**Background**

A supplier of feeding and indexing axes to a large appliance manufacturer renews its contract every year. To keep its place, it must replace the motors in running machines without changing mounts, drives or wiring. It needs a 200 W AC servo motor, delivered with its half of a jaw coupling. A damaged lead must not cost the line a new motor. We make small electric motors. Our largest stamping press is 25 t, and our final assembly staff do not solder.

**Goals**

- 0.64 N m continuous at 3000 rpm, 1.91 N m peak, top speed 5000 rpm.
- Angle within a turn, to 20 bits, as soon as power is on; full torque from standstill.
- Shaft load of 196 N radial, 5 mm from the tip, with 68 N axial. Bearing life 20,000 h at 3000 rpm.
- Either lead can be changed without disturbing the rotor or the encoder's setting.
- 50,000 motors a year.

**Constraints**

- Machine face: 60 mm square, bore for a 50 h7 pilot 3 mm high, four M5 screws on a 70 mm circle. The screw heads sit on the motor's side.
- Shaft end: 14 h6, 30 mm from the mounting face, key 5 x 5 x 20.
- The driven coupling half is 30 mm across, with two jaws and 8 mm gaps for the spider's legs.
- At most 120 mm behind the mounting face, within the 60 mm square. Cable outlets may project 16 mm from one side.
- At most 1.3 kg with the coupling half.
- 220 V drive giving 1.5 A rated and 4.65 A peak; encoder supply 5 V, one serial pair. Plugs of 2 x 2 and 3 x 3 ways, 4.2 mm pitch.
- Air up to 40 °C, oil at the shaft, splashed coolant: body to IP65, plugs excepted.
- No holding brake; the axes are horizontal.

# The design

## What the shaft and the drive ask

1. **Torque comes straight from the windings.** 200 W at 3000 rpm is 200 / 314 = 0.64 N m, so no gear is needed. At 1.5 A this takes about 75 V per phase at 5000 rpm: 3 x 75 x 1.5 / 524 = 0.64 N m. Between lines that is 130 V, which leaves room under 220 V for resistance and inductance.

2. **The shaft load sets the bearings.** The 196 N acts 34.7 mm ahead of the front bearing's middle, and the bearings stand 60.25 mm apart. The front one carries 196 x 94.95 / 60.25 = 309 N, the rear one 113 N.

## Fitting everything into 120 mm

3. **The encoder has no bearings of its own.** Flange, housing, rear shield and encoder cap take 8.5 + 59 + 4.5 + 33.5 = 105.5 mm. A self-contained encoder with two 5 mm bearings and a 10 mm flexible coupling would add 20 mm and break the limit. The disc therefore sits on the motor shaft, and the rear bearing must hold it still.

4. **The housing is an extrusion in 6063-T6.** Its wall is 3 mm at the flats beside the stator. A casting 59 mm long with 1.5 degrees of draft would lose 1.5 mm, half that wall. The corners are relieved to 20.2 mm from the axis, which clears an M5 socket head by 0.3 mm. Lobes beside each relief hold the M3 frame screws.

## Getting copper into a 54 mm stator

5. **Teeth and yoke are separate.** Twelve teeth form a star, joined at the bore by 0.4 mm bridges. Wound bobbins slide on from outside, and a yoke closes over the tips. A one-piece stator wound through its slots needs a lane of about 2 mm for the needle; here neighbouring coils stand about 0.33 mm apart. The lane would take 0.83 mm from each coil side, whose mean depth is 2.13 mm: 39 % of the copper. The two bridges beside each tooth shunt up to 22 % of its flux; a field calculation must show that 75 V remain.

6. **72 turns of 0.375 mm wire per coil, four coils in series.** One turn is about 82 mm, so a phase has 0.0175 x 23.6 / 0.110 = 3.8 ohm. At 135 °C the copper loses 3 x 1.5² x 5.5 = 37 W. Epoxy potting carries this heat to the iron and the housing. The winding temperature of 135 °C is an estimate still to be tested; wire and resin are class F.

7. **The stator is shrunk into the housing.** The yoke is 0.046 to 0.145 mm tight. At 180 °C the housing's bore grows by 54 x 0.0000235 x 160 = 0.20 mm and clears it. In service the housing outgrows the yoke by an estimated 0.04 mm, so the loosest pair keeps little grip. The resin backs it up: peak torque is 1910 / 27 = 71 N at the bore, under 0.1 MPa on its front 5 mm.

## Keeping the cogging down

8. **Eight poles in two offset rows.** Twelve teeth and eight poles cog every 360 / 24 = 15 degrees. An offset of 7.5 degrees sets the rows against each other. Turning over half of the identical core sheets gives that offset. The sixteen NdFeB magnets are glued between punched nibs and wrapped in aramid. The air gap over the wrap is 0.4 mm.

9. **The rear bearing is the fixed one.** A shoulder and circlip hold its inner ring, the shield and a screwed retainer its outer ring. Fixing the front bearing instead would add the length errors and heat growth of housing and shaft to the encoder's gap. The front outer ring slides under a wave washer of about 40 N.

10. **Sizes 6002 and 6000.** With 5.6 kN of dynamic rating, the front bearing lasts (5600 / 309)³ = 5950 million turns, or 33,000 h at 3000 rpm. The rear one sees 113 N radial and 68 + 40 N axial, an equivalent of about 250 N; (4550 / 250)³ gives about the same life.

11. **The shaft is C45, quenched, tempered and ground.** At the keyway's inner end, counting only an 11 mm circle, bending is 196 x 17.5 / 131 = 26 MPa. Before grinding, a band 6 mm wide under the seal's lip is induction-hardened to at least 50 HRC. It ends 3 mm short of the keyway.

12. **The coupling hub is keyed aluminium.** The key's straight flank meets it over 8.5 x 2 mm: 1910 / 7 / 17 = 16 MPa at peak torque. Two M4 set screws hold it along the shaft.

## Reading 20 bits on a motor shaft

13. **Three optical tracks.** Tracks of 1024, 1023 and 992 lines give the angle at switch-on. Dividing each of the 1024 lines by 1024 gives 20 bits. The disc has 0.3 mm of play on its hub, is centred within 0.003 mm while the shaft turns in its own bearings, and is then glued. At the 11 mm track radius that is one minute of arc.

14. **The read head is one unit.** Its holder is open on one side and slides over the finished disc. The detector reads from 0.2 to 1.0 mm and stands at 0.6 mm, 0.34 mm off at most. The offset from disc to poles is stored on the board at final test.

## Leads that come off, and coolant that stays out

15. **Both leads plug in.** The phase plug passes through a window in the housing into a header on the connection ring. The cover's ribs keep it there. The encoder lead has 100 mm of spare wire, so its plug is worked with the cap off. A crimped ferrule on each lead stands in a slot of its cover and takes pull, push and twist. The earth core is screwed to bare housing; bare joint faces bond the castings.

16. **Every joint has rubber.** O-rings of 1.5 mm sit in 1.2 mm of depth, and the 1.5 mm outlet gaskets are squeezed to 1.2 mm. A lip seal in the pilot faces the oil.

## How the pieces are made

- **Flange, shield, cap:** die-cast A380 with draft; fits are turned, and bearing seats, spigots and joint faces stay unpainted.
- **Housing:** sawn, bored in one chucking, milled and tapped.
- **Stator sheets:** 87 stars and 87 yokes of 0.35 mm M270-35A, bonded by varnish. **Rotor core:** 40 sheets of DC01. **Bearing retainer:** stamped DC01, zinc plated. **Connection ring and encoder board:** FR4.
- **Bobbins and optics holder:** moulded PPS-GF40, for heat. **Outlet covers:** moulded PA6-GF30 V0. **Grommets and spider:** pressed NBR.
- **Shaft, balance rings, coupling hub, disc hub:** turned.
- **Bought:** bearings, seals, magnets, disc, optics, plugs and screws.

Stars and yokes have separate dies, so the steel inside each yoke is scrap.

## Order of assembly

1. Wind the bobbins, slide them onto the star and fit the yoke at 180 °C. Solder the connection ring in the open, test, shrink the stator in and pot it.
2. Clamp the rear bearing in the shield with its retainer before any magnet is near. Build the rotor, press the shield's bearing onto it and fit the circlip.
3. Stand the shaft's tail in an anvil and lower the housing over the rotor on guides. Press on the front bearing now: it is 32 mm across and cannot pass the 30 mm stator bore. Pressing on the inner ring, against the shaft, keeps the force out of the balls.
4. Screw on the shield, then add wave washer and flange.
5. Fit hub, disc and read head. Plug in the encoder lead and close the cap, then connect the power lead and fit both outlet covers.
6. Test, store the angle, then fit key, coupling hub and spider.

**Service:** the power lead needs its cover, plug and earth screw undone. The encoder lead needs its cover, the cap and its plug undone; disc and read head stay put.

## Check against the brief

- **Continuous and peak torque, 5000 rpm:** to be tested. The 75 V is an estimate, and there is no heat sensor in the winding, so the buyer must confirm that the drive's overload trip suits 1.5 A.
- **20 bits at switch-on, full torque from standstill:** met by the tracks and the stored angle; accuracy to be tested.
- **Shaft loads:** met: 26 MPa in bending at the keyway, about 70 MPa with a notch factor of 2.5 and peak torque, against some 300 MPa of fatigue strength.
- **Bearing life:** met for fatigue, 33,000 h against 20,000 h; grease life to be tested, once shields and a grease rated for those hours at the bearings' temperature are chosen.
- **Lead change:** met; both plugs pass their windows, and rotor, disc and read head stay put.
- **Mounting face, shaft end, coupling, plugs:** met: pilot 50 h7 x 3, 5.5 mm holes on 70 mm; 14 h6 x 30, key 5 x 5 x 20; 30 mm hub, two jaws, 8 mm gaps; 2 x 2 and 3 x 3 ways at 4.2 mm.
- **Drive and encoder supply:** met at 220 V and 5 V; current for rated torque to be tested. Which protocol the drives expect on the serial pair must still be asked of the buyer.
- **Length and section:** met, 105.5 mm of 120 within 60 mm square.
- **Outlets:** met, 14 mm of 16.
- **Mass:** met, by an estimate of 1.08 kg against 1.3.
- **IP65 and oil:** to be tested, above all the lip's wear, which sets when the seal is changed; a worn lip would let oil and coolant through to the front bearing. Seal makers ask for about 45 HRC and the tempered shaft has only 26, so it is hardened to at least 50 HRC under the lip.
- **40 °C air:** to be tested. The heat flow into the machine's face must be worked out first: at 37 W the free sides alone would run some 100 K above the air. The encoder board may reach 95 °C, so all its parts, emitter and detector included, are specified for 105 °C.
- **50,000 a year:** met for the presses; 214 sheets per motor at 300 strokes a minute take about 600 h of one shift's 2000 a year. Disc centring at that rate, 2.4 minutes each, is to be tested.
- **25 t press:** met. The retainer needs most: 216 x 1.52 x 300 = 98 kN, or 10 t.
- **No soldering in final assembly:** met; stator and read head arrive soldered.
- **No brake:** met; the shaft holds no load without power.

design.py (build123d, millimetres) builds the pieces and their assembly, and ends with product, the parts list, where each made piece names the folder of its shop programs. Its other words: bodies: what moves as one, the first standing still; joins: how the copies of a body hold; joints: a tree, each at 0 in the pose drawn; flexible: thin and springy; cables: drawn only; order: each copy with the way it comes from, and how far; show: about six seconds of the product at work; stands: false if it is held, hung or bolted down; mounted: what a wall, door or bench holds; in_place: wound, tied or threaded where it sits; yearly: how many are made in a year; spec: the ratings, loads, sizes and flows of such a product; drives: what moves each axis; tools: tool points with their payload; tolerances: datums, sizes and fits that matter, by piece. Part 1 of 2:

FILE: design.py
"""AC servo motor, 200 W, 60 mm frame, with half a jaw coupling."""

import math
from functools import cache

from build123d import *


# Frame
FRAME = 60
RELIEF = 20.2  # from the axis to the walls of the corner reliefs, which clear an M5 socket head by 0.3
RELIEF_R = 4.3
EDGE_R = 3
CAP_L = 33.5
RIM_T = 4.5
HOUSING_L = 59
FLANGE_T = 8.5
Z_HOUSING = CAP_L + RIM_T
Z_FACE = Z_HOUSING + HOUSING_L + FLANGE_T
LOBE = (17, 26.6)  # a frame screw: along its side, and out from the axis
NOTCH_R = 3.5
NOTCH_DEPTH = 4.5
REAR_NOTCH_DEPTH = 5.2
FRAME_THREAD = 8.5
TIP_ROOM = 2.5  # in the housing, for the ends of the cap screws

# Casting, moulding and fits
STOCK = 0.4
OUTER_DRAFT = 1.5
INNER_DRAFT = 3.5
CAP_DRAFT = 0.9
MOULD_DRAFT = 1
SHUT_OFF_DRAFT = 5
CAST_R = 1
MOULD_R = 0.5
LEAD_IN = 0.4
SEAL_LEAD = (0.3, 0.8)  # 20 degree mouth for rubber: radial, axial
SLIP = 0.06  # H7/f7 on the spigots
K5 = 0.005  # over size, on the bearing journals
H6 = 0.01  # under size, on the shaft's ends and the pilot
PITCH = {2.5: 0.45, 3: 0.5, 4: 0.7}
CLEARANCE = {2.5: 2.9, 3: 3.4}

# Mounting face: 60 mm servo flange, pilot 50 h7, four holes for M5 on PCD 70
EAR_T = 7.5
FLANGE_R = 4
PILOT_D = 50 - H6
PILOT_H = 3
BOLT_CIRCLE = 70
BOLT_HOLE = 5.5
PILOT_GROOVE = (31, 44, -1.2)  # inner and outer diameter, floor
FLANGE_GROOVE = (39.4, 46.8, -4.2)
FLANGE_SPIGOT = 6
WEB_BORE = 21  # clears the bearings' inner rings

# Bearings and seals
FRONT_BEARING = (15, 32, 9)  # 6002: bore, outside, width
REAR_BEARING = (10, 26, 8)  # 6000 of class P5, whose width holds to 0.04
LIP_SEAL = (14, 24, 5)
SEAL_FLOOR = PILOT_H - LIP_SEAL[2] - 0.2
SPRING_FLOOR = SEAL_FLOOR - 1.5
WAVE_WASHER = (26.5, 31.4, 0.35)
WAVE_GAP = 1.5  # 2.6 free: about 40 N on both bearings
Z_FRONT_BEARING = Z_FACE + SPRING_FLOOR - WAVE_GAP - FRONT_BEARING[2]
CORD = 1.5  # O-rings
GROOVE_W = 2
GROOVE_DEPTH = 1.2
GROOVE_AT = 2  # from the joint's face to the middle of the groove
CIRCLIP = (9.6, 1, 1.1)  # DIN 471 10 x 1: groove diameter, thickness, groove width

# Rear shield, from the face that the cap bears on
SPIGOT_D = 53
SHIELD_FRONT = RIM_T + 4.3
SHIELD_REAR = -5
RECESS_D = 47
HUB_D = 31
HUB_FRONT = 6
HUB_REAR = -3.5
SHIELD_WEB = (1, 4)
RIB_W = 5.6
NIP = 0.05  # the outer ring stands proud, so that the retainer bears on it
BEARING_FLOOR = HUB_FRONT + NIP - REAR_BEARING[2]
Z_REAR_BEARING = CAP_L + BEARING_FLOOR
RETAINER = (22, 29, 1.52)  # bore, the circle inside its three sides, thickness
RETAINER_CORNER_R = 7.5
RETAINER_SCREW_R = 17
SHIELD_THREAD = 5.2

# Encoder cap
CAP_FLOOR = 2.5
CAP_ROOM_D = 52.4
CAP_ROOM_DRAFT = 1.7
CAP_SEAT = 5.5
PAD_H = 3
CAP_WINDOW = (10.6, 10)
PAD_THREAD = 5.6

# Stator: 12 teeth with a coil on each, four coils in series to a phase, in star
TEETH = 12
STATOR_D = 54
SHRINK = 0.1  # the smallest yoke stays tight in the largest bore when the housing runs at 95 C
STATOR_BORE = 30
SHEET = 0.35
SHEETS = 87
STACK = SHEET * SHEETS
Z_STACK = 55.1
Z_MIDDLE = Z_STACK + STACK / 2
TOOTH_W = 4.2
TOOTH_ROOT = 16
TOOTH_TIP = 24.6
TOOTH_PRESS = 0.02  # on each tooth's tip; the yoke goes on at 180 C, when it clears the tips by 0.03
TOOTH_PLAY = 0.03  # at each flank, in its notch of the yoke
SHOE_W = 5.4
BRIDGE = 0.4  # joins the teeth at the bore, and saturates
YOKE_FLAT = 24
YOKE_GROOVE = (2, 0.5)  # width, depth: keys the stator in the nest that turns its header to the housing's window
PUNCH_R = 0.2
BOBBIN_WALL = 0.8
BOBBIN_PLAY = (0.1, 0.15, 0.2)  # under the yoke, to each side of the tooth, at each end of the stack
CHEEK_T = 0.86
CHEEK_W = (8.3, 12.2)  # at the bore, at the yoke
CHEEK_REACH = (3, 4.5)  # beyond the stack: at the bore, at the yoke
BOBBIN_L = STACK + 2 * CHEEK_REACH[1]
GUIDE_TIP = (3, 0.1)  # width and height, at its end, of the wedge that leads the yoke's notch onto the tooth
TERMINAL = (24.1, 2.2)  # two pins on each bobbin: out from the axis, and to each side
TERMINAL_PIN = (0.8, 6, 0.25)  # diameter, length, point
TERMINAL_BARB = (0.04, 0.15, 1.2)  # four swaged ribs cut their way into the post, so that it isn't stretched: height, width, length
TERMINAL_POST = (2.4, 3)  # width, height from the stack's end
TERMINAL_HOLE = 1.1
TERMINAL_TURNS = 3
START_SLOT = 1  # takes the start of the wire down to the barrel, clear of the layers
COIL_BUILD = (1.3, 2.95)  # at the bore, at the yoke: room for 77 turns in seven layers
TURNS = 72
WIRE_D = 0.375
BOARD_T = 1.6
RING_D = 52
Z_RING = Z_MIDDLE - BOBBIN_L / 2 - BOARD_T
PIN_TAIL = 0.5  # beyond the connection ring
POTTING_COVER = (1, 0.6)  # over the connection ring, over the front of the bobbins
PHASE_HEADER = (13.8, 7, 6.1)  # three ways, side entry; it stands out of the resin and faces the window
PHASE_MOUTH = -22.3
PHASE_AXIS = 3.3  # of its contacts, from the connection ring
PHASE_TAIL = (1, 5.6)  # diameter, and how far behind the mouth
PHASE_HOLE = 1.2
PHASE_PITCH = 4.2
PHASE_PLUG = (11.6, 15, 3.8)
PHASE_PLUG_DEPTH = 4.5
PHASE_CONTACT = (1.7, 6, 3.5)  # diameter, length, and how far the header's pin enters it

# Rotor: 8 poles in two offset rows
POLES = 8
SKEW = 7.5
CORE_D = 23
CORE_SEAT = 16
RING_PRESS = 0.03  # the brass rings shut the core in: 140 MPa hoop stress, and still 0.018 tight at 110 C
CORE_PLAY = 0.03  # the core slips on and is glued; its key carries the torque
CORE_BORE = CORE_SEAT + RING_PRESS + CORE_PLAY
CORE_KEYWAY = (3, 7)  # width, and its floor from the axis
CORE_KEY = (2.95, 0.85)  # punched with each sheet: width, height
NIB = (0.9, 0.6)  # between the magnets: width, height
NIB_R = 0.38
CORE_SHEETS = 40
CORE_SHEET = 0.76
CORE_L = CORE_SHEET * CORE_SHEETS
MAGNET_T = (2.95, 1.45)  # middle, edge
MAGNET_ARC = 40
WRAP_T = 0.15
BALANCE_RING = (26, 2)

# Shaft: 14 h6, 30 from the mounting face, key DIN 6885 A 5 x 5 x 20
SHAFT_D = 14
Z_TIP = Z_FACE + 30
Z_TAIL = 22
SHAFT_L = Z_TIP - Z_TAIL
TAIL_D = 8
TAIL_L = 6.5
TAIL_THREAD = 8
NECK_D = 13
COLLAR_D = 18.5
UNDERCUT = (1.1, 0.2)  # run-out for the grinding wheel: width, depth
KEY = (5, 20)
KEYWAY_DEPTH = 3
Z_KEY = Z_TIP - 2.5 - KEY[1] / 2
SHAFT_STEPS = [  # diameter, and where it ends, from the tail
    (TAIL_D - H6, TAIL_L),
    (REAR_BEARING[0] + K5, Z_REAR_BEARING + REAR_BEARING[2] - Z_TAIL),
    (NECK_D, Z_STACK - BALANCE_RING[1] - 1 - Z_TAIL),
    (CORE_SEAT + RING_PRESS, Z_STACK + CORE_L + BALANCE_RING[1] - Z_TAIL),
    (COLLAR_D, Z_FRONT_BEARING - Z_TAIL),
    (FRONT_BEARING[0] + K5, Z_FRONT_BEARING + FRONT_BEARING[2] + 1 - Z_TAIL),
    (SHAFT_D - H6, SHAFT_L),
]
SHAFT_GROOVES = [  # diameter, and the flank nearer to the tail
    (CIRCLIP[0], Z_REAR_BEARING - CIRCLIP[2] - Z_TAIL),
    (REAR_BEARING[0] - 2 * UNDERCUT[1], SHAFT_STEPS[1][1] - UNDERCUT[0]),
    (CORE_SEAT - 2 * UNDERCUT[1], SHAFT_STEPS[3][1] - UNDERCUT[0]),
    (FRONT_BEARING[0] - 2 * UNDERCUT[1], SHAFT_STEPS[4][1]),
]

# Encoder, measured rearward from its seat on the shield. Three nonius tracks give the angle within a turn as soon as the supply is on;
# the fine track's 1024 lines are divided by 1024 to give 20 bits. Holder, LED and board are one read head, built and tested on the bench.
HOLDER_H = 14
HOLDER_D = RECESS_D - 0.3  # play to align the optics
HOLDER_WALL = 1.8
DECK = (3.5, 5)
HOLDER_SCREW_R = 20
POST_D = 5.8
ENTRY_ANGLE = 150  # the holder is open on this side, and slides over the finished disc
ENTRY_W = (14, 28.4)  # for the hub, for the disc
ENTRY_LIFT = 1.8  # it comes in over the shield's spigot, and then sinks into the recess
GATE_NOTCH = (5, 2)  # in the rim: width, height. The gate lies over it, so that its vestige stays out of the shield's recess
PEG = (1.5, 19.5, 55)  # two locate the board: diameter, radius, angle
PEG_HOLE = 1.6
TRACK_R = 11  # the light path
LED_D = 4.8
LED_H = 4.7
LED_SEAT = (7.4, 7)  # outside, top
LED_LEAD = (17.5, 2.54, 0.45)  # radius at the board, pitch, wire
LEAD_GUIDE = (3, 5.4, 1.2)  # a shaft that takes the LED's leads past the disc: inside along and across the radius, wall
FUNNEL = (2.3, 0.6)  # in its roof, under each hole of the board
PIN_HOLE = 0.8
DETECTOR = (5, 6, 1.6)
READ_GAP = 0.6  # a phased array needs no mask, and reads from 0.2 to 1.0; the sizes between it and the disc scatter by 0.34 at most
DISC = (10, 26, 1)
DISC_PLAY = 0.3  # room to centre its tracks on the running shaft, within 0.003 (one minute of arc), before the glue is cured
DISC_AT = HOLDER_H - DETECTOR[2] - READ_GAP - DISC[2]
DISC_HUB_D = 12
DISC_HUB = (2, 12)  # from, to
DISC_FLANGE = (16, 1.5)
HUB_FLOOR = CAP_L + HUB_REAR - Z_TAIL
HUB_SCREW_AT = HUB_FLOOR + 1.5
HUB_COUNTERBORE = 6.5
BOARD_D = 46
HEADER = (11, 4.2, 4.7)  # Molex PicoBlade, five ways, top entry, over its solder tabs and tails
HEADER_Y = -18
HEADER_PITCH = 1.25
LEAD_PLUG = (6.8, 4, 2.6)
PLUG_DEPTH = 3

# Outlet covers, on their own faces: x across, y toward the shaft, z outward
COVER_WALL = 1.5
GASKET_T = 1.5
SQUEEZE = 0.3
COVER_BASE = GASKET_T - SQUEEZE
COVER_BOSS_R = 3.1
COVER_FOOT_R = 2.2  # bears on the metal round each screw, and so sets the gasket's squeeze
COVER_HOLE = 2.7
POWER_CABLE = 6.8
POWER_COVER = (21.4, 24.8, 13)
POWER_COVER_R = 1
Z_POWER = 53.2
POWER_SCREW = (8.1, -2.6)
POWER_RECESS_R = 3.6
POWER_SEAT = 8
POWER_OUTLET = (4.4, 6.4)  # the grommet's radius and its height over the face
POWER_COLLAR = 12  # width of the ferrule's collar
POWER_WINDOW = (13.6, 4.6, 1.8)  # in the housing, for the phase plug: width, height, corner
Z_WINDOW = Z_RING - PHASE_AXIS
KEEPER = (1.2, 0.2)  # two ribs keep the phase plug in its header: thickness, play
EARTH_SCREW = (-1.2, 0)  # in the housing, on a bare pad under the cover
EARTH_ANGLE = -40
ENCODER_CABLE = 5.8
ENCODER_COVER = (22.8, 18, 11)
ENCODER_COVER_R = 2.2
Z_ENCODER_COVER = 11
ENCODER_SCREW = (8.2, 5)
LEDGE = (3.4, 2)  # radius round the screw, depth
ENCODER_RECESS_R = 2.75
ENCODER_SEAT = 7.2
ENCODER_OUTLET = (3.7, 4.8)
ENCODER_COLLAR = 10
NOSE_ANGLE = 45
NOSE = (9.8, 11.1, 2)  # width, reach from the cover's middle, offset to the side
GROMMET_L = 2.5
FERRULE = (5.5, 0.4, 0.3)  # length, wall, how deep the crimp bites the jacket
COLLAR_T = 1.2
COLLAR_PLAY = 0.1
COLLAR_FOOT = GASKET_T - COLLAR_PLAY  # it stands on the gasket
ANCHOR_RIB = 1.2  # before and behind the collar, and at both its flats
COLLAR_AT = GROMMET_L + ANCHOR_RIB + COLLAR_PLAY
ANCHOR_L = COLLAR_AT + COLLAR_T + COLLAR_PLAY + ANCHOR_RIB
JACKET_END = GROMMET_L + FERRULE[0]
CORE_WIRE = 1.6
SIGNAL_WIRE = 0.9

# Jaw coupling
COUPLING_D = 30
Z_COUPLING = 122
COUPLING_L = 11.5
JAW_L = 12
JAW_BORE = 18.5
HUB_KEYWAY = 9.3  # DIN 6885, from the axis
LEG_W = 8
SPIDER_CORE = 16.5
SPIDER_RECESS = (14.4, 2.5)  # in both faces: it clears the shaft's tip either way round
SPIDER_HOLE = 8
SPIDER_T = 13
SPIDER_PRESS = 0.2
KEY_ANGLE = 64

# Plugs: Mini-Universal MATE-N-LOK
PLUG_PITCH = 4.2
PLUG_BODY = 12
PLUG_RIM = (0.8, 1.5)
SILO = (3.8, 9.5)
SHELL_L = 19.5
SHELL_SEAM = 0.2  # where its two halves meet
PLUG_PIP = (0.6, 1.6, 0.4)  # in the middle of each side: width, length, height
PIN_AT = 5
SLEEVE_L = 19


def polar(radius, angle):
    return radius * math.cos(math.radians(angle)), radius * math.sin(math.radians(angle))


def turned(point, angle):
    """A corner (x, y, and its radius if it has one), turned about the origin."""
    c, s = polar(1, angle)
    return point[0] * c - point[1] * s, point[0] * s + point[1] * c, *point[2:]


QUARTERS = (0, 90, 180, 270)
TOOTH_ANGLES = [360 / TEETH * k for k in range(TEETH)]
FRAME_SCREWS = [turned((LOBE[0], -LOBE[1]), a) for a in QUARTERS]
CAP_SCREWS = [turned((-LOBE[0], -LOBE[1]), a) for a in QUARTERS]
BOLT_HOLES = [polar(BOLT_CIRCLE / 2, 45 + a) for a in QUARTERS]
RETAINER_ANGLES = (90, 210, 330)
HOLDER_ANGLES = (90, 210, 330)
RETAINER_SCREWS = [polar(RETAINER_SCREW_R, a) for a in RETAINER_ANGLES]
HOLDER_SCREWS = [polar(HOLDER_SCREW_R, a) for a in HOLDER_ANGLES]
HOLDER_THREADS = [(x, -y) for x, y in HOLDER_SCREWS]  # as the shield has them
PEGS = [polar(PEG[1], PEG[2] + a) for a in (0, 180)]
POWER_SCREWS = [(side * POWER_SCREW[0], POWER_SCREW[1]) for side in (1, -1)]
ENCODER_SCREWS = [turned(ENCODER_SCREW, a) for a in (0, 180)]
TERMINALS = [(TERMINAL[0], side * TERMINAL[1]) for side in (-1, 1)]  # start, finish
COIL_ENDS = [turned(at, a) for a in TOOTH_ANGLES for at in TERMINALS]
PHASE_WAYS = [(k * PHASE_PITCH, 0) for k in (-1, 0, 1)]
PHASE_PADS = [(x, PHASE_MOUTH + PHASE_TAIL[1]) for x, _ in PHASE_WAYS]
MAGNET_ANGLES = [(row, (row - 0.5) * SKEW + 360 / POLES * k) for row in range(2) for k in range(POLES)]
LED_PADS = [(LED_LEAD[0], side * LED_LEAD[1] / 2) for side in (-1, 1)]

POWER_FACE = Location((0, -FRAME / 2, Z_POWER), (90, 0, 0))
ENCODER_FACE = Location((0, -FRAME / 2 - PAD_H, Z_ENCODER_COVER), (90, 0, 0))
ENCODER_SEAT_AT = Location((0, 0, CAP_L + HUB_REAR), (180, 0, 0))
POWER_NOSE = Pos(0, POWER_COVER[1] / 2)
ENCODER_NOSE = Rot(0, 0, NOSE_ANGLE) * Pos(-NOSE[2], NOSE[1])
POWER_MOUTH = Plane(POWER_NOSE * Rot(90, 0, 0))
ENCODER_MOUTH = Plane(ENCODER_NOSE * Rot(90, 0, 0))
ROTOR = Rot(0, 0, KEY_ANGLE)
EARTH_AT = POWER_FACE * Location(EARTH_SCREW, EARTH_ANGLE)
SLEEVE_AT = Location((59, 5, 97), (0, 10, 0))
POWER_PLUG_AT = Location((42, 36, 41.5), (12, 30, 0))
ENCODER_PLUG_AT = Location((65.6, 13, 68), (0, -7, -8))


# Sketches that several pieces share


def outline(corners, plane=Plane.XY):
    """A face through corners (x, y) or (x, y, radius)."""
    with BuildSketch(plane) as face:
        with BuildLine():
            Polyline([c[:2] for c in corners], close=True)
        make_face()
        for radius in sorted({c[2] for c in corners if c[2:]}):
            spots = [c[:2] for c in corners if c[2:] == (radius,)]
            fillet([v for v in face.vertices() if any(math.dist((v.X, v.Y), s) < 1e-4 for s in spots)], radius)
    return face.sketch


def half_section(corners):
    """Corners (radius, z), to be revolved about Z."""
    return outline(corners, Plane.XZ)


def ring_section(bore, outside, z0, z1):
    return half_section([(bore / 2, z0), (outside / 2, z0), (outside / 2, z1), (bore / 2, z1)])


def drafted_section(bore, outside, root, tip, draft, corner=None):
    """A ring or plug of a die or casting: its diameters hold at the tip, and it widens to the root."""
    lean = abs(tip - root) * math.tan(math.radians(draft))
    rounded = (corner,) if corner else ()
    inner = [(bore / 2, tip, *rounded), (bore / 2 - lean, root)] if bore else [(0, tip), (0, root)]
    return half_section([(outside / 2 + lean, root), (outside / 2, tip, *rounded), *inner])


def cored_section(finished, mouth, floor):
    """The core for a bore that is machined afterwards."""
    lean = abs(floor - mouth) * math.tan(math.radians(INNER_DRAFT))
    return drafted_section(0, finished - 1.5 * STOCK - 2 * lean, mouth, floor, INNER_DRAFT, CAST_R)


def raw_spigot_section(finished, root, tip):
    """A spigot as cast, with stock, draft and a round root."""
    r = finished / 2 + STOCK
    foot = r + abs(tip - root) * math.tan(math.radians(INNER_DRAFT))
    sunk = root - math.copysign(STOCK, tip - root)
    return half_section([(0, tip), (r, tip), (foot, root, CAST_R), (foot + 1.2 * CAST_R, root), (foot + 1.2 * CAST_R, sunk), (0, sunk)])


def seat_section(diameter, mouth, floor, lead=(LEAD_IN, LEAD_IN)):
    """A bore with a lead-in at its mouth."""
    r, way = diameter / 2, math.copysign(1, floor - mouth)
    return half_section([(0, mouth), (r + lead[0], mouth), (r, mouth + way * lead[1]), (r, floor), (0, floor)])


def spigot_cut(diameter, face, tip):
    """All that the lathe takes off round a spigot: the joint's face, the diameter, its lead-in and its end."""
    r, way = diameter / 2, math.copysign(1, tip - face)
    return half_section([(FRAME, face), (r, face), (r, tip - way * LEAD_IN), (r - LEAD_IN, tip), (0, tip),
                         (0, tip + way), (FRAME, tip + way)])


def o_ring_groove(bore, z):
    return ring_section(bore - 2 * GROOVE_DEPTH, bore + 1, z - GROOVE_W / 2, z + GROOVE_W / 2)


def level(sketch, z, way=1):
    """The sketch's faces at height z, looking up or down: a tapered extrusion narrows that way."""
    return [(face if way > 0 else -face).moved(Pos(0, 0, z)) for face in sketch.faces()]


def rounded_rectangle(width, height, radius):
    return outline([(x * width / 2, y * height / 2, radius) for x, y in ((1, 1), (-1, 1), (-1, -1), (1, -1))])


def open_slot(at, radius, angle):
    """A round-ended slot about a screw, open toward the angle."""
    with BuildSketch() as slot:
        with Locations(Location(at, angle) * Pos(2 * radius, 0)):
            SlotCenterToCenter(4 * radius, 2 * radius)
    return slot.sketch


def open_corner(at, radius, angle):
    """A round-cornered notch about a screw, open toward the angle and 90 degrees on."""
    with BuildSketch() as notch:
        with Locations(Location(at, angle) * Pos(radius, radius)):
            RectangleRounded(4 * radius, 4 * radius, radius)
    return notch.sketch


def frame_section():
    corner = [(FRAME / 2, RELIEF, EDGE_R), (RELIEF, RELIEF, RELIEF_R), (RELIEF, FRAME / 2, EDGE_R)]
    return outline([turned(c, a) for a in QUARTERS for c in corner])


def drill_depth(size, thread):
    return thread + 2 * PITCH[size]


def tapped_hole(size, thread):
    """A blind tapped hole, down from its mouth."""
    core, depth = (size - PITCH[size]) / 2, drill_depth(size, thread)
    with BuildPart() as hole:
        revolve(half_section([(0, 0), (size / 2, 0), (size / 2, -thread), (core, -thread), (core, -depth),
                              (0, -depth - core * math.tan(math.radians(20)))]))
    return hole.part


# Frame


@cache
def flange_casting():
    front, rear = PILOT_H + STOCK, -FLANGE_T - FLANGE_SPIGOT - STOCK
    with BuildPart() as casting:
        extrude(level(rounded_rectangle(FRAME, FRAME, FLANGE_R), -EAR_T), EAR_T + STOCK, taper=OUTER_DRAFT)
        extrude(level(frame_section(), -EAR_T, -1), FLANGE_T - EAR_T + STOCK, taper=OUTER_DRAFT)
        revolve(raw_spigot_section(PILOT_D, STOCK, front))
        revolve(raw_spigot_section(STATOR_D, -FLANGE_T - STOCK, rear))
        for (bore, outside, floor), mouth in ((PILOT_GROOVE, front), (FLANGE_GROOVE, rear)):
            revolve(drafted_section(bore, outside, mouth, floor, INNER_DRAFT, CAST_R), mode=Mode.SUBTRACT)
        revolve(cored_section(LIP_SEAL[1], front, SEAL_FLOOR + STOCK), mode=Mode.SUBTRACT)
        revolve(cored_section(FRONT_BEARING[1], rear, SPRING_FLOOR - STOCK), mode=Mode.SUBTRACT)
        revolve(cored_section(WEB_BORE, SPRING_FLOOR - STOCK, 0), mode=Mode.SUBTRACT)
        for at, angle in zip(FRAME_SCREWS, QUARTERS):
            extrude(level(open_slot(at, NOTCH_R, angle - 90), STOCK, -1), NOTCH_DEPTH + STOCK, taper=INNER_DRAFT, mode=Mode.SUBTRACT)
        pin = revolve(cored_section(BOLT_HOLE, STOCK, -FLANGE_T - STOCK), mode=Mode.PRIVATE)
        with Locations(BOLT_HOLES):
            add(pin, mode=Mode.SUBTRACT)
    return casting.part


def make_flange():
    """Front shield. Origin: the middle of the mounting face."""
    rear = -FLANGE_T - FLANGE_SPIGOT
    with BuildPart() as flange:
        add(flange_casting())
        revolve(spigot_cut(PILOT_D, 0, PILOT_H), mode=Mode.SUBTRACT)
        revolve(spigot_cut(STATOR_D - SLIP, -FLANGE_T, rear), mode=Mode.SUBTRACT)
        revolve(o_ring_groove(STATOR_D, -FLANGE_T - GROOVE_AT), mode=Mode.SUBTRACT)
        revolve(seat_section(LIP_SEAL[1], PILOT_H, SEAL_FLOOR, SEAL_LEAD), mode=Mode.SUBTRACT)
        revolve(seat_section(FRONT_BEARING[1], rear, SPRING_FLOOR), mode=Mode.SUBTRACT)
        Hole(WEB_BORE / 2)
        with Locations(BOLT_HOLES):
            Hole(BOLT_HOLE / 2)
        with Locations(FRAME_SCREWS):
            Hole(CLEARANCE[3] / 2)
    return flange.part


def make_housing():
    """A length of extrusion, earthed by its own screw. Its bare end faces bond flange and shield. Origin: the middle of its rear end."""
    with BuildPart() as housing:
        extrude(frame_section(), HOUSING_L)
        revolve(seat_section(SPIGOT_D, 0, HOUSING_L, SEAL_LEAD), mode=Mode.SUBTRACT)
        revolve(seat_section(STATOR_D, HOUSING_L, Z_STACK - Z_HOUSING, SEAL_LEAD), mode=Mode.SUBTRACT)
        with Locations(FRAME_SCREWS), Locations(Pos(0, 0, HOUSING_L), Rot(180, 0, 0)):
            add(tapped_hole(3, FRAME_THREAD), mode=Mode.SUBTRACT)
        with Locations(CAP_SCREWS):
            Hole(CLEARANCE[3] / 2, TIP_ROOM)
        with BuildSketch(Plane.XZ):
            with Locations((0, Z_WINDOW - Z_HOUSING)):
                RectangleRounded(*POWER_WINDOW)
            with Locations((0, Z_POWER - Z_HOUSING)), Locations(POWER_SCREWS):
                Circle(2.5 / 2)
            with Locations((0, Z_POWER - Z_HOUSING)), Locations(EARTH_SCREW):
                Circle(3 / 2)
        extrude(amount=FRAME, mode=Mode.SUBTRACT)
    return housing.part


def shield_pockets(rib_angles):
    """What lies between the shield's hub, its rim and its ribs."""
    with BuildSketch() as pockets:
        Circle(RECESS_D / 2 - 2 * STOCK - CAST_R)
        Circle(HUB_D / 2, mode=Mode.SUBTRACT)
        with Locations([Rot(0, 0, a) for a in rib_angles]):
            Rectangle(RECESS_D, RIB_W, align=(Align.MIN, Align.CENTER), mode=Mode.SUBTRACT)
        fillet(pockets.vertices(), 1.5 * CAST_R)
    return pockets.sketch


@cache
def shield_casting():
    sides = [(RIM_T + STOCK, SHIELD_FRONT + STOCK, HUB_FRONT + STOCK, SHIELD_WEB[1], 1), (-STOCK, SHIELD_REAR - STOCK, HUB_REAR - STOCK, SHIELD_WEB[0], -1)]
    pockets = shield_pockets([*RETAINER_ANGLES, *(-a for a in HOLDER_ANGLES)])
    with BuildPart() as casting:
        extrude(level(frame_section(), RIM_T + STOCK, -1), RIM_T + 2 * STOCK, taper=OUTER_DRAFT)
        for root, tip, hub, web, way in sides:
            revolve(raw_spigot_section(SPIGOT_D, root, tip))
            revolve(cored_section(RECESS_D, tip, hub), mode=Mode.SUBTRACT)
            extrude(level(pockets, hub, -way), abs(hub - web), taper=INNER_DRAFT, mode=Mode.SUBTRACT)
            fillet(casting.edges().filter_by(Plane.XY).filter_by_position(Axis.Z, web - 0.01, web + 0.01), 0.8 * CAST_R)
        revolve(cored_section(REAR_BEARING[1], HUB_FRONT + STOCK, BEARING_FLOOR + STOCK), mode=Mode.SUBTRACT)
        revolve(cored_section(WEB_BORE, HUB_REAR - STOCK, 0), mode=Mode.SUBTRACT)
    return casting.part


def make_rear_shield():
    """Carries the fixed bearing and the encoder. Origin: the middle of the face that the cap bears on."""
    with BuildPart() as shield:
        add(shield_casting())
        for face, tip, hub, groove in ((RIM_T, SHIELD_FRONT, HUB_FRONT, RIM_T + GROOVE_AT), (0, SHIELD_REAR, HUB_REAR, -GROOVE_AT)):
            revolve(spigot_cut(SPIGOT_D - SLIP, face, tip), mode=Mode.SUBTRACT)
            revolve(o_ring_groove(SPIGOT_D, groove), mode=Mode.SUBTRACT)
            revolve(seat_section(RECESS_D, tip, hub), mode=Mode.SUBTRACT)
        revolve(seat_section(REAR_BEARING[1], HUB_FRONT, BEARING_FLOOR), mode=Mode.SUBTRACT)
        Hole(WEB_BORE / 2)
        with Locations(FRAME_SCREWS):
            Hole(CLEARANCE[3] / 2)
        with Locations(CAP_SCREWS):
            Hole(3 / 2)
        with Locations(RETAINER_SCREWS), Locations((0, 0, HUB_FRONT)):
            add(tapped_hole(2.5, SHIELD_THREAD), mode=Mode.SUBTRACT)
        with Locations(HOLDER_THREADS), Locations(Location((0, 0, HUB_REAR), (180, 0, 0))):
            add(tapped_hole(2.5, SHIELD_THREAD), mode=Mode.SUBTRACT)
    return shield.part


def cap_room():
    top = CAP_L + STOCK
    lean = (top - CAP_FLOOR) * math.tan(math.radians(CAP_ROOM_DRAFT))
    with BuildPart() as room:
        revolve(drafted_section(0, CAP_ROOM_D - 2 * lean, top, CAP_FLOOR, CAP_ROOM_DRAFT, 1.5 * CAST_R))
    return room.part


def cap_notch(at, angle):
    """Room for the head of a shield screw."""
    with BuildPart() as notch:
        extrude(level(open_corner(at, NOTCH_R, angle - 90), CAP_L + STOCK, -1), NOTCH_DEPTH + STOCK, taper=INNER_DRAFT)
    return notch.part


@cache
def cap_casting():
    top = CAP_L + STOCK
    with BuildPart() as casting:
        extrude(level(frame_section(), top, -1), top, taper=CAP_DRAFT)
        fillet(casting.edges().group_by(Axis.Z)[0], CAST_R)
        with BuildSketch(Plane(ENCODER_FACE).offset(-PAD_H - 1)):
            RectangleRounded(ENCODER_COVER[0] + STOCK, ENCODER_COVER[1] + STOCK, ENCODER_COVER_R + STOCK / 2)
        extrude(amount=PAD_H + 1, taper=2 * OUTER_DRAFT)
        add(cap_room(), mode=Mode.SUBTRACT)
        with BuildSketch(-Plane(ENCODER_FACE)):
            RectangleRounded(*CAP_WINDOW, 2 * CAST_R)
        extrude(amount=FRAME / 6, taper=INNER_DRAFT, mode=Mode.SUBTRACT)
        for shield_screw, cap_screw, angle in zip(FRAME_SCREWS, CAP_SCREWS, QUARTERS):
            add(cap_notch(shield_screw, angle), mode=Mode.SUBTRACT)
            extrude(level(open_corner(cap_screw, NOTCH_R, angle + 180), 0), REAR_NOTCH_DEPTH, taper=INNER_DRAFT, mode=Mode.SUBTRACT)
    return casting.part


def make_encoder_cap():
    """Origin: the middle of the motor's rear face."""
    with BuildPart() as cap:
        add(cap_casting())
        split(bisect_by=Plane.XY.offset(CAP_L), keep=Keep.BOTTOM)
        revolve(seat_section(SPIGOT_D, CAP_L, CAP_L - CAP_SEAT, SEAL_LEAD), mode=Mode.SUBTRACT)
        with Locations(CAP_SCREWS):
            Hole(CLEARANCE[3] / 2)
        with Locations(ENCODER_FACE), Locations(ENCODER_SCREWS):
            add(tapped_hole(2.5, PAD_THREAD), mode=Mode.SUBTRACT)
    return cap.part


RETAINER_CORNERS = [(*polar(RETAINER[1], a), RETAINER_CORNER_R) for a in RETAINER_ANGLES]


def make_bearing_retainer():
    """Clamps the rear bearing's outer ring."""
    bore, _, thickness = RETAINER
    with BuildPart() as retainer:
        with BuildSketch():
            add(outline(RETAINER_CORNERS))
            Circle(bore / 2, mode=Mode.SUBTRACT)
            with Locations(RETAINER_SCREWS):
                Circle(CLEARANCE[2.5] / 2, mode=Mode.SUBTRACT)
        extrude(amount=thickness)
    return retainer.part


# Cable outlets. Origin: the middle of the face that they are screwed to.


def arch(mouth, radius, height):
    """A grommet's section in the plane of its mouth: round above, and drafted down to the face."""
    x, y = polar(radius, 2 * MOULD_DRAFT)
    foot = x + (height + y) * y / x
    with BuildSketch(mouth) as section:
        with BuildLine():
            Polyline((x, height + y), (foot, 0), (-foot, 0), (-x, height + y))
            ThreePointArc((-x, height + y), (0, height + radius), (x, height + y))
        make_face()
    return section.sketch


def power_outline():
    return rounded_rectangle(*POWER_COVER[:2], POWER_COVER_R)


def power_room(boss_radius):
    with BuildSketch() as room:
        RectangleRounded(POWER_COVER[0] - 2 * COVER_WALL, POWER_COVER[1] - 2 * COVER_WALL, COVER_WALL / 2)
        with Locations(POWER_NOSE):
            RectangleRounded(POWER_COLLAR + 2 * (COLLAR_PLAY + ANCHOR_RIB), 2 * ANCHOR_L, MOULD_R, mode=Mode.SUBTRACT)
        for at, angle in zip(POWER_SCREWS, (0, 180)):
            add(open_slot(at, boss_radius, angle), mode=Mode.SUBTRACT)
    return room.sketch


def hollow(plan, *tiers):
    """The inside of a cover: slim bosses up to the screws' seats, and wider ones round their recesses."""
    with BuildPart() as room:
        for boss_radius, top in tiers:
            extrude(level(plan(boss_radius), COVER_BASE), top - COVER_WALL - COVER_BASE, taper=MOULD_DRAFT)
        fillet(room.edges().group_by(Axis.Z)[-1], MOULD_R)
    return room.part


def lead_seat(nose, mouth, outlet, cable, collar):
    """Room for a lead's grommet and ferrule. The collar's slot takes pull and push on its faces, and twist on its ends."""
    height = outlet[1]
    top = 2 * height - COLLAR_FOOT + COLLAR_PLAY
    slot = nose * Pos(0, -COLLAR_AT - COLLAR_T / 2) * rounded_rectangle(collar + 2 * COLLAR_PLAY, COLLAR_T + 2 * COLLAR_PLAY, 2 * COLLAR_PLAY)
    with BuildPart() as seat:
        extrude(arch(mouth, *outlet), GROMMET_L)
        extrude(arch(mouth, cable / 2 + FERRULE[1] + COLLAR_PLAY, height), JACKET_END + COLLAR_PLAY)
        extrude(level(slot, top, -1), top, taper=-0.6 * MOULD_DRAFT)
    return seat.part


def cover_foot():
    with BuildPart() as foot:
        revolve(drafted_section(0, 2 * COVER_FOOT_R, COVER_BASE, 0, 2 * MOULD_DRAFT))
    return foot.part


def power_hollow():
    roof, plug_back = POWER_COVER[2] - COVER_WALL, PHASE_PLUG[1] - PHASE_PLUG_DEPTH - PHASE_MOUTH - FRAME / 2
    wall, plug = -POWER_COVER[1] / 2, Z_WINDOW - Z_POWER
    with BuildPart() as room:
        add(hollow(power_room, (COVER_BOSS_R, POWER_SEAT), (POWER_RECESS_R + 1.2, POWER_COVER[2])))
        with BuildSketch(Plane.XY.offset(roof)):
            with Locations((0, (wall + plug) / 2)), GridLocations(PHASE_PITCH, 0, 2, 1):
                Rectangle(KEEPER[0], plug - wall)
        extrude(amount=plug_back + KEEPER[1] - roof, taper=0.6 * MOULD_DRAFT, mode=Mode.SUBTRACT)
        add(lead_seat(POWER_NOSE, POWER_MOUTH, POWER_OUTLET, POWER_CABLE, POWER_COLLAR))
    return room.part


def make_power_cover():
    height, foot = POWER_COVER[2], cover_foot()
    with BuildPart() as cover:
        extrude(level(power_outline(), COVER_BASE), height - COVER_BASE, taper=MOULD_DRAFT)
        fillet(cover.edges().group_by(Axis.Z)[-1], MOULD_R)
        add(power_hollow(), mode=Mode.SUBTRACT)
        for at, angle in zip(POWER_SCREWS, (0, 180)):
            extrude(level(open_slot(at, POWER_RECESS_R, angle), height, -1), height - POWER_SEAT, taper=MOULD_DRAFT, mode=Mode.SUBTRACT)
        with Locations(POWER_SCREWS):
            add(foot)
            Hole(COVER_HOLE / 2)
    return cover.part


def encoder_outline():
    """A rectangle with a slanted nose for the lead at one corner."""
    (width, reach, offset), x, y = NOSE, ENCODER_COVER[0] / 2, ENCODER_COVER[1] / 2
    upper, lower = [turned((side * width / 2 - offset, reach, 0.8), NOSE_ANGLE) for side in (1, -1)]
    slope = math.tan(math.radians(NOSE_ANGLE))
    nose = [(upper[0] + (upper[1] - y) * slope, y, 0.5), upper, lower, (-x, lower[1] + (lower[0] + x) / slope, 0.5)]
    return outline([(-x, -y, ENCODER_COVER_R), (x, -y, ENCODER_COVER_R), (x, y, ENCODER_COVER_R), *nose])


def encoder_room(boss_radius):
    with BuildSketch() as room:
        RectangleRounded(ENCODER_COVER[0] - 2 * COVER_WALL, ENCODER_COVER[1] - 2 * COVER_WALL, COVER_WALL / 2)
        with Locations(ENCODER_NOSE):
            Rectangle(ENCODER_COVER[0], 2 * ANCHOR_L, mode=Mode.SUBTRACT)
        for at, angle in zip(ENCODER_SCREWS, (0, 180)):
            add(open_corner(at, boss_radius, angle), mode=Mode.SUBTRACT)
    return room.sketch


def encoder_hollow():
    with BuildPart() as room:
        add(hollow(encoder_room, (COVER_BOSS_R, ENCODER_SEAT), (LEDGE[0] + 1, ENCODER_COVER[2])))
        add(lead_seat(ENCODER_NOSE, ENCODER_MOUTH, ENCODER_OUTLET, ENCODER_CABLE, ENCODER_COLLAR))
    return room.part


def make_encoder_cover():
    height, foot = ENCODER_COVER[2], cover_foot()
    with BuildPart() as cover:
        extrude(level(encoder_outline(), COVER_BASE), height - COVER_BASE, taper=MOULD_DRAFT)
        fillet(cover.edges().group_by(Axis.Z)[-1], MOULD_R)
        add(encoder_hollow(), mode=Mode.SUBTRACT)
        for at, angle in zip(ENCODER_SCREWS, (0, 180)):
            extrude(level(open_corner(at, LEDGE[0], angle), height, -1), LEDGE[1], taper=MOULD_DRAFT, mode=Mode.SUBTRACT)
            extrude(level(open_slot(at, ENCODER_RECESS_R, angle), height, -1), height - ENCODER_SEAT, taper=MOULD_DRAFT, mode=Mode.SUBTRACT)
        with Locations(ENCODER_SCREWS):
            add(foot)
            Hole(COVER_HOLE / 2)
    return cover.part


def gasket(plan, room, screws, mouth, outlet, cable):
    """A flat seal with its grommet, drawn unsqueezed. It passes inside the screws, so that their holes lie outside the sealed room."""
    radius, height = outlet
    with BuildPart() as seal:
        extrude(plan, GASKET_T)
        extrude(room, GASKET_T, mode=Mode.SUBTRACT)
        for at, angle in zip(screws, (0, 180)):
            extrude(open_slot(at, COVER_FOOT_R, angle), GASKET_T, mode=Mode.SUBTRACT)
        extrude(arch(mouth, radius + SQUEEZE / 2, height + SQUEEZE / 2), GROMMET_L)
        with Locations(mouth), Locations((0, height)):
            Hole((cable - SQUEEZE) / 2, GROMMET_L)
    return seal.part


def make_power_grommet():
    return gasket(power_outline(), power_room(COVER_BOSS_R), POWER_SCREWS, POWER_MOUTH, POWER_OUTLET, POWER_CABLE)


def make_encoder_grommet():
    return gasket(encoder_outline(), encoder_room(COVER_BOSS_R), ENCODER_SCREWS, ENCODER_MOUTH, ENCODER_OUTLET, ENCODER_CABLE)


# Stator


def round_the_stator(half_tooth, *between):
    """Corners all round: half a tooth, mirrored, and any corner between it and the next."""
    one = [(x, -y) for x, y in half_tooth] + half_tooth[::-1] + list(between)
    return [turned((*corner, PUNCH_R), a) for a in TOOTH_ANGLES for corner in one]


HALF_PITCH = math.pi / TEETH
SHOE_FOOT = (STATOR_BORE / 2 + BRIDGE - SHOE_W / 2 * math.sin(HALF_PITCH)) / math.cos(HALF_PITCH)
STAR_CORNERS = round_the_stator([(SHOE_FOOT, SHOE_W / 2), (TOOTH_ROOT, SHOE_W / 2), (TOOTH_ROOT, TOOTH_W / 2), (TOOTH_TIP, TOOTH_W / 2)])
YOKE_CORNERS = round_the_stator([(x, TOOTH_W / 2 + TOOTH_PLAY) for x in (YOKE_FLAT, TOOTH_TIP - TOOTH_PRESS)], (YOKE_FLAT, YOKE_FLAT * math.tan(HALF_PITCH)))
GROOVE_CORNERS = [(side * YOKE_GROOVE[0] / 2, way * YOKE_GROOVE[1] - STATOR_D / 2, PUNCH_R) for side, way in ((1, 1), (-1, 1), (-1, -1), (1, -1))]


def make_tooth_lamination():
    with BuildPart() as lamination:
        extrude(outline(STAR_CORNERS), SHEET)
        Hole(STATOR_BORE / 2)
    return lamination.part


def make_yoke_lamination():
    with BuildPart() as lamination:
        with BuildSketch():
            Circle((STATOR_D + SHRINK) / 2)
            add(outline(YOKE_CORNERS), mode=Mode.SUBTRACT)
            add(outline(GROOVE_CORNERS), mode=Mode.SUBTRACT)
        extrude(amount=SHEET)
    return lamination.part


BARREL = (TOOTH_W + 2 * (BOBBIN_PLAY[1] + BOBBIN_WALL), STACK + 2 * (BOBBIN_PLAY[2] + BOBBIN_WALL))
BOBBIN_TOP = YOKE_FLAT - BOBBIN_PLAY[0]
CHEEKS = list(zip((TOOTH_ROOT, BOBBIN_TOP), (1, -1), CHEEK_W, CHEEK_REACH))  # outer face, way to the coil, width, reach
POST_END = -STACK / 2 - TERMINAL_POST[1]
PIN_TIP = Z_RING - Z_MIDDLE - PIN_TAIL


@cache
def bobbin_lugs():
    """On the outer cheek: two posts for the pins, on which the yoke stops, and at the other end the wedge that leads it in."""
    with BuildPart() as lugs:
        with BuildSketch(Plane.XY.offset(POST_END)):
            with Locations([(BOBBIN_TOP - BOBBIN_WALL / 2, y) for _, y in TERMINALS]):
                Rectangle(TERMINAL[0] + TERMINAL_POST[0] / 2 - BOBBIN_TOP + BOBBIN_WALL / 2, TERMINAL_POST[0], align=(Align.MIN, Align.CENTER))
        extrude(amount=TERMINAL_POST[1])
        for z, width, height in ((STACK / 2 + BOBBIN_PLAY[2], TOOTH_W, TOOTH_TIP - TOOTH_PRESS - TOOTH_PLAY - BOBBIN_TOP), (BOBBIN_L / 2, *GUIDE_TIP)):
            with BuildSketch(Plane.XY.offset(z)):
                with Locations((BOBBIN_TOP, 0)):
                    Rectangle(height, width, align=(Align.MIN, Align.CENTER))
        loft(ruled=True)
    return lugs.part


def pin_holes():
    with BuildPart() as holes:
        with BuildSketch(Plane.XY.offset(PIN_TIP)):
            with Locations(TERMINALS):
                Circle(TERMINAL_PIN[0] / 2)
        extrude(amount=TERMINAL_PIN[1])
    return holes.part


def make_bobbin():
    """Slides onto the tooth that points along +X. The connection ring seats on its outer cheek. Origin: the middle of the stator."""
    with BuildPart() as bobbin:
        for x, way, width, reach in CHEEKS:
            edge, middle = x + way * BOBBIN_WALL, x + way * CHEEK_T
            extrude(outline([(x, -width / 2), (edge, -width / 2), (middle, 0), (edge, width / 2), (x, width / 2)]), STACK / 2 + reach, both=True)
        fillet(bobbin.edges().filter_by(Axis.X), 1)
        with BuildSketch(Plane.YZ.offset(TOOTH_ROOT)):
            RectangleRounded(*BARREL, BOBBIN_WALL)
        extrude(amount=BOBBIN_TOP - TOOTH_ROOT)
        with BuildSketch(Plane.YZ.offset(TOOTH_ROOT)):
            Rectangle(BARREL[0] - 2 * BOBBIN_WALL, BARREL[1] - 2 * BOBBIN_WALL)
        extrude(amount=BOBBIN_TOP - TOOTH_ROOT, taper=0.6, mode=Mode.SUBTRACT)
        with BuildSketch(Plane.YZ.offset(BOBBIN_TOP)):  # ways for the wire
            for width, floor in ((2 * TERMINAL[1] + TERMINAL_POST[0], POST_END), (START_SLOT, -BARREL[1] / 2)):
                with Locations((0, floor)):
                    Rectangle(width, CHEEK_REACH[1], align=(Align.CENTER, Align.MAX))
        extrude(amount=-2 * CHEEK_T, mode=Mode.SUBTRACT)
        add(bobbin_lugs())
        add(pin_holes(), mode=Mode.SUBTRACT)
    return bobbin.part


def make_terminal_pin():
    """Origin: its point."""
    diameter, length, point = TERMINAL_PIN
    r, (height, width, run), nose = diameter / 2, TERMINAL_BARB, length - 2 * point
    with BuildPart() as pin:
        revolve(half_section([(0, 0), (r - point, 0), (r, 2 * point), (r, length - point), (r - point, length), (0, length)]))
        for plane in (Plane.XZ, Plane.YZ):
            extrude(outline([(-r - height, nose - run), (r + height, nose - run), (r - height, nose), (height - r, nose)], plane), width / 2, both=True)
    return pin.part


@cache
def winding_room():
    """The outside of one coil, with its start and finish wrapped round the pins."""
    wrap = TERMINAL_TURNS * WIRE_D
    (x, start), (_, finish) = TERMINALS
    z, barrel, inside = POST_END - wrap / 2, -BARREL[1] / 2 - WIRE_D, BOBBIN_TOP - 2 * CHEEK_T
    with BuildPart() as room:
        for (face, way, *_), build in zip(CHEEKS, COIL_BUILD):
            with BuildSketch(Plane.YZ.offset(face + way * CHEEK_T)):
                RectangleRounded(BARREL[0] + 2 * build, BARREL[1] + 2 * build, BOBBIN_WALL + build)
        loft(ruled=True)
        with BuildSketch(Plane.XY.offset(POST_END)):
            with Locations(TERMINALS):
                Circle(TERMINAL_PIN[0] / 2 + WIRE_D)
        extrude(amount=-wrap)
        with BuildLine() as lead_in:
            FilletPolyline((inside, 0, barrel), (x, 0, barrel), (x, 0, z), (x, start, z), radius=2 * WIRE_D)
        with BuildSketch(Plane((inside, 0, barrel), z_dir=(1, 0, 0))):
            Circle(WIRE_D / 2)
        sweep(path=lead_in.line)
        with BuildSketch(Plane((inside, finish, z), z_dir=(1, 0, 0))):
            Circle(WIRE_D / 2)
        extrude(amount=x - inside)
    return room.part


def make_coil():
    with BuildPart() as coil:
        add(winding_room())
        with BuildSketch(Plane.YZ):
            RectangleRounded(*BARREL, BOBBIN_WALL)
        extrude(amount=YOKE_FLAT, mode=Mode.SUBTRACT)
        with Locations(TERMINALS):
            Hole(TERMINAL_PIN[0] / 2)
    return coil.part


def make_connection_ring():
    """Links the coils of each phase, forms the star point and carries the phase header."""
    with BuildPart() as board:
        with BuildSketch():
            Circle(RING_D / 2)
            Circle(STATOR_BORE / 2, mode=Mode.SUBTRACT)
            with Locations(COIL_ENDS):
                Circle(TERMINAL_HOLE / 2, mode=Mode.SUBTRACT)
            with Locations(PHASE_PADS):
                Circle(PHASE_HOLE / 2, mode=Mode.SUBTRACT)
        extrude(amount=BOARD_T)
    return board.part


def keyed_section(size, plane):
    """A plug, keyed by two cut corners."""
    x, y = size[0] / 2, size[2] / 2
    return outline([(-x, -y), (x, -y), (x, y - 0.6), (x - 0.6, y), (0.6 - x, y), (-x, y - 0.6)], plane)


def make_phase_pin():
    """The middle one of the header's three bent pins. Origin: that of the connection ring."""
    tip, tail = PHASE_MOUTH + PHASE_PLUG_DEPTH - PHASE_CONTACT[2], PHASE_MOUTH + PHASE_TAIL[1]
    with BuildPart() as pin:
        with BuildLine() as wire:
            FilletPolyline((0, tip, -PHASE_AXIS), (0, tail, -PHASE_AXIS), (0, tail, BOARD_T + PIN_TAIL), radius=0.8 * PHASE_TAIL[0])
        with BuildSketch(Plane((0, tip, -PHASE_AXIS), z_dir=(0, 1, 0))):
            Circle(PHASE_TAIL[0] / 2)
        sweep(path=wire.line)
    return pin.part

def phase_header_block():
    with BuildPart() as block:
        with Locations((0, PHASE_MOUTH)):
            Box(*PHASE_HEADER, align=(Align.CENTER, Align.MIN, Align.MAX))
    return block.part


def make_phase_header():
    """Origin: that of the connection ring."""
    mouth = Plane.XZ.offset(-PHASE_MOUTH).shift_origin((0, PHASE_MOUTH, -PHASE_AXIS))
    with BuildPart() as header:
        add(phase_header_block())
        extrude(keyed_section(PHASE_PLUG, mouth), -PHASE_PLUG_DEPTH, mode=Mode.SUBTRACT)
        chamfer(header.faces().sort_by(Axis.Y)[0].inner_wires()[0].edges(), LEAD_IN)
        with Locations(PHASE_WAYS):
            add(make_phase_pin(), mode=Mode.SUBTRACT)
    return header.part


def make_phase_contact():
    """A socket with a core crimped into its rear. Origin: the middle of its mouth."""
    diameter, length, depth = PHASE_CONTACT
    with BuildPart() as contact:
        revolve(ring_section(0, diameter, 0, length))
        revolve(seat_section(PHASE_TAIL[0], 0, depth + LEAD_IN, (LEAD_IN / 2, LEAD_IN)), mode=Mode.SUBTRACT)
    return contact.part


def make_potting():
    """Epoxy round the coils, the pins and the connection ring, poured when all their joints are soldered and tested.

    The mandrel keeps the bore and the header's mouth free, and the housing's three tapped holes are plugged. Origin: the middle of the stator.
    """
    ring = Z_RING - Z_MIDDLE
    with BuildPart() as resin:
        revolve(ring_section(STATOR_BORE, SPIGOT_D, ring - POTTING_COVER[0], -STACK / 2))
        revolve(ring_section(0, RING_D, ring, ring + BOARD_T), mode=Mode.SUBTRACT)
        with Locations((0, 0, ring)):
            add(phase_header_block(), mode=Mode.SUBTRACT)
            with Locations(PHASE_WAYS):
                add(make_phase_pin(), mode=Mode.SUBTRACT)
        revolve(ring_section(STATOR_BORE, STATOR_D, STACK / 2, BOBBIN_L / 2 + POTTING_COVER[1]))
        revolve(ring_section(2 * (TOOTH_ROOT + 2 * CHEEK_T), 2 * (YOKE_FLAT - 1), -STACK / 2, STACK / 2))  # the resin fills the whole slot
        for x, way, width, reach in CHEEKS:
            with BuildSketch(*[Plane.YZ.rotated((0, 0, a)).offset(x) for a in TOOTH_ANGLES]):
                Rectangle(width, STACK + 2 * reach)
            extrude(amount=way * CHEEK_T, mode=Mode.SUBTRACT)
        for room in (bobbin_lugs(), pin_holes(), winding_room()):
            with PolarLocations(0, TEETH):
                add(room, mode=Mode.SUBTRACT)
    return resin.part


# Rotor


def shaft_corners(steps):
    """(diameter, z) from the tail to the tip, with a lead-in on every step."""
    corners, z, last = [], 0, 0
    for (d, end), (following, _) in zip(steps, steps[1:] + [(0, 0)]):
        corners += [(d - 2 * LEAD_IN, z), (d, z + LEAD_IN)] if d > last else [(d, z)]
        corners += [(d, end - LEAD_IN * (d > following))]
        corners += [(d - 2 * LEAD_IN, end)] if d > following + 3 * LEAD_IN else []
        z, last = end, d
    return corners


def make_shaft():
    """Origin: the encoder end. Both keyways look along +X; the core's is open to the rear."""
    with BuildPart() as shaft:
        revolve(half_section([(0, 0), *[(d / 2, z) for d, z in shaft_corners(SHAFT_STEPS)], (0, SHAFT_L)]))
        for diameter, z in SHAFT_GROOVES:
            revolve(ring_section(diameter, COLLAR_D, z, z + UNDERCUT[0]), mode=Mode.SUBTRACT)
        with BuildSketch(Plane.YZ.offset(SHAFT_D / 2 - KEYWAY_DEPTH)):
            with Locations((0, Z_KEY - Z_TAIL)):
                SlotOverall(KEY[1], KEY[0], rotation=90)
        extrude(amount=KEY[0], mode=Mode.SUBTRACT)
        with BuildSketch(Plane.YZ.offset(CORE_KEYWAY[1])):
            SlotCenterPoint((0, Z_STACK - Z_TAIL), (0, Z_STACK + CORE_L - Z_TAIL), CORE_KEYWAY[0])
        extrude(amount=CORE_KEYWAY[0], mode=Mode.SUBTRACT)
        add(tapped_hole(3, TAIL_THREAD), rotation=(180, 0, 0), mode=Mode.SUBTRACT)
    return shaft.part


def rotor_section():
    with BuildSketch() as section:
        Circle(CORE_D / 2)
        with PolarLocations(CORE_D / 2, POLES, (360 / POLES - SKEW) / 2):
            RectangleRounded(2 * NIB[1], NIB[0], NIB_R)
        Circle(CORE_BORE / 2, mode=Mode.SUBTRACT)
        with Locations((CORE_BORE / 2, 0)):
            RectangleRounded(2 * CORE_KEY[1], CORE_KEY[0], NIB_R)
    return section.sketch


def make_rotor_lamination():
    """The magnets' beds lie half the skew off the key: the front half of the core is turned over, and so is offset by the whole."""
    with BuildPart() as lamination:
        extrude(rotor_section(), CORE_SHEET)
    return lamination.part


def magnet_crown():
    """Three points on the magnet's outer face."""
    edge = CORE_D / 2 + MAGNET_T[1]
    return [polar(edge, -MAGNET_ARC / 2), (CORE_D / 2 + MAGNET_T[0], 0), polar(edge, MAGNET_ARC / 2)]


def make_magnet():
    crown, seat = magnet_crown(), [polar(CORE_D / 2, k * MAGNET_ARC / 2) for k in (-1, 0, 1)]
    with BuildPart() as magnet:
        with BuildSketch():
            with BuildLine():
                ThreePointArc(crown)
                ThreePointArc(seat)
                Line(crown[0], seat[0])
                Line(crown[2], seat[2])
            make_face()
        extrude(amount=CORE_L / 2)
    return magnet.part


def make_rotor_wrap():
    """Wet-wound aramid; its resin fills the valleys between the magnets."""
    crown = magnet_crown()
    with BuildPart() as wrap:
        revolve(ring_section(0, CORE_D + 2 * (MAGNET_T[0] + WRAP_T), 0, CORE_L))
        for row in range(2):
            with BuildSketch(Plane.XY.offset(row * CORE_L / 2)):
                with BuildLine():
                    for _, angle in MAGNET_ANGLES[row * POLES:(row + 1) * POLES]:
                        ThreePointArc([turned(p, angle) for p in crown])
                        Line(turned(crown[2], angle), turned(crown[0], angle + 360 / POLES))
                make_face()
            extrude(amount=CORE_L / 2, mode=Mode.SUBTRACT)
    return wrap.part


def make_balance_ring():
    outside, thickness = BALANCE_RING
    with BuildPart() as ring:
        revolve(ring_section(0, outside, 0, thickness))
        chamfer(ring.edges().group_by(Axis.Z)[-1], LEAD_IN)
        revolve(seat_section(CORE_SEAT, thickness, 0), mode=Mode.SUBTRACT)
    return ring.part


def make_coupling_hub():
    """Two jaws, along +Y and -Y; the keyway looks along +X."""
    top = COUPLING_L + JAW_L
    with BuildPart() as hub:
        revolve(ring_section(0, COUPLING_D, 0, top))
        chamfer(hub.edges().filter_by(GeomType.CIRCLE), LEAD_IN)
        revolve(seat_section(SHAFT_D, 0, top), mode=Mode.SUBTRACT)
        with BuildSketch(Plane.XY.offset(COUPLING_L)):
            Circle(JAW_BORE / 2)
            with PolarLocations((COUPLING_D - LEG_W) / math.sqrt(2), 2):
                Rectangle(COUPLING_D, COUPLING_D, rotation=45)
        extrude(amount=JAW_L, mode=Mode.SUBTRACT)
        with BuildSketch():
            Rectangle(HUB_KEYWAY, KEY[0], align=(Align.MIN, Align.CENTER))
        extrude(amount=COUPLING_L, mode=Mode.SUBTRACT)
        with BuildSketch(Plane.YZ, Plane.YZ.rotated((0, 0, 90))):  # M4 set screws
            with Locations((0, COUPLING_L / 2)):
                Circle(4 / 2)
        extrude(amount=COUPLING_D, mode=Mode.SUBTRACT)
    return hub.part


def make_spider():
    with BuildPart() as spider:
        with BuildSketch():
            for angle in (45, 135):
                Rectangle(2 * COUPLING_D, LEG_W + 2 * SPIDER_PRESS, rotation=angle)
            Circle(COUPLING_D / 2, mode=Mode.INTERSECT)
            Circle(SPIDER_CORE / 2)
        extrude(amount=SPIDER_T)
        fillet(spider.edges().filter_by(Axis.Z), 1)
        fillet(spider.edges().filter_by(Plane.XY), 0.8)
        Hole(SPIDER_HOLE / 2)
        with Locations(Pos(0, 0, SPIDER_T), Rot(180, 0, 0)):
            Hole(SPIDER_RECESS[0] / 2, SPIDER_RECESS[1])
    return spider.part


# Encoder. Origin: the middle of its seat on the shield, with Z rearward.


def holder_room(upper):
    """Inside the holder's wall: below the deck, or above it, where the pegs' ribs and the lead guide stand."""
    with BuildSketch() as room:
        Circle(HOLDER_D / 2 - HOLDER_WALL + 0.1)
        for at, angle in zip(HOLDER_SCREWS, HOLDER_ANGLES):
            add(open_slot(at, POST_D / 2, angle), mode=Mode.SUBTRACT)
        if upper:
            for at, angle in zip(PEGS, (0, 180)):
                add(open_slot(at, 0.8 * PEG[0], PEG[2] + angle), mode=Mode.SUBTRACT)
            along, across, wall = LEAD_GUIDE
            with Locations((LED_LEAD[0] - along / 2 - wall, 0)):
                Rectangle(HOLDER_D, across + 2 * wall, align=(Align.MIN, Align.CENTER), mode=Mode.SUBTRACT)
        fillet([v for v in room.vertices() if math.hypot(v.X, v.Y) > HOLDER_SCREW_R + 1 or abs(v.Y) < LEAD_GUIDE[1]], 1)
    return room.sketch


def holder_underside():
    """The slot for the hub, and the shaft that ends in a funnel for each lead of the LED."""
    along, across, wall = LEAD_GUIDE
    roof, (mouth, throat) = HOLDER_H - wall, FUNNEL
    guide = Pos(LED_LEAD[0] + wall / 2, 0) * rounded_rectangle(along + wall, across, 0.8)
    with BuildPart() as room:
        extrude(level(open_slot((0, 0), ENTRY_W[0] / 2, ENTRY_ANGLE), 0), DECK[1], taper=MOULD_DRAFT)
        extrude(level(guide, 0), roof, taper=MOULD_DRAFT)
        with Locations(LED_PADS), Locations((0, 0, roof)):
            Cone(mouth / 2, throat / 2, wall, align=(Align.CENTER, Align.CENTER, Align.MIN))
    return room.part


def gate_notch():
    """The notch's section, just inside the holder's wall: here the mould's parting steps up from the seat."""
    width, height = GATE_NOTCH
    foot = width / 2 + height * math.tan(math.radians(SHUT_OFF_DRAFT))
    return outline([(-foot, 0), (foot, 0), (width / 2, height, MOULD_R), (-width / 2, height, MOULD_R)], Plane.YZ.offset(HOLDER_SCREW_R))
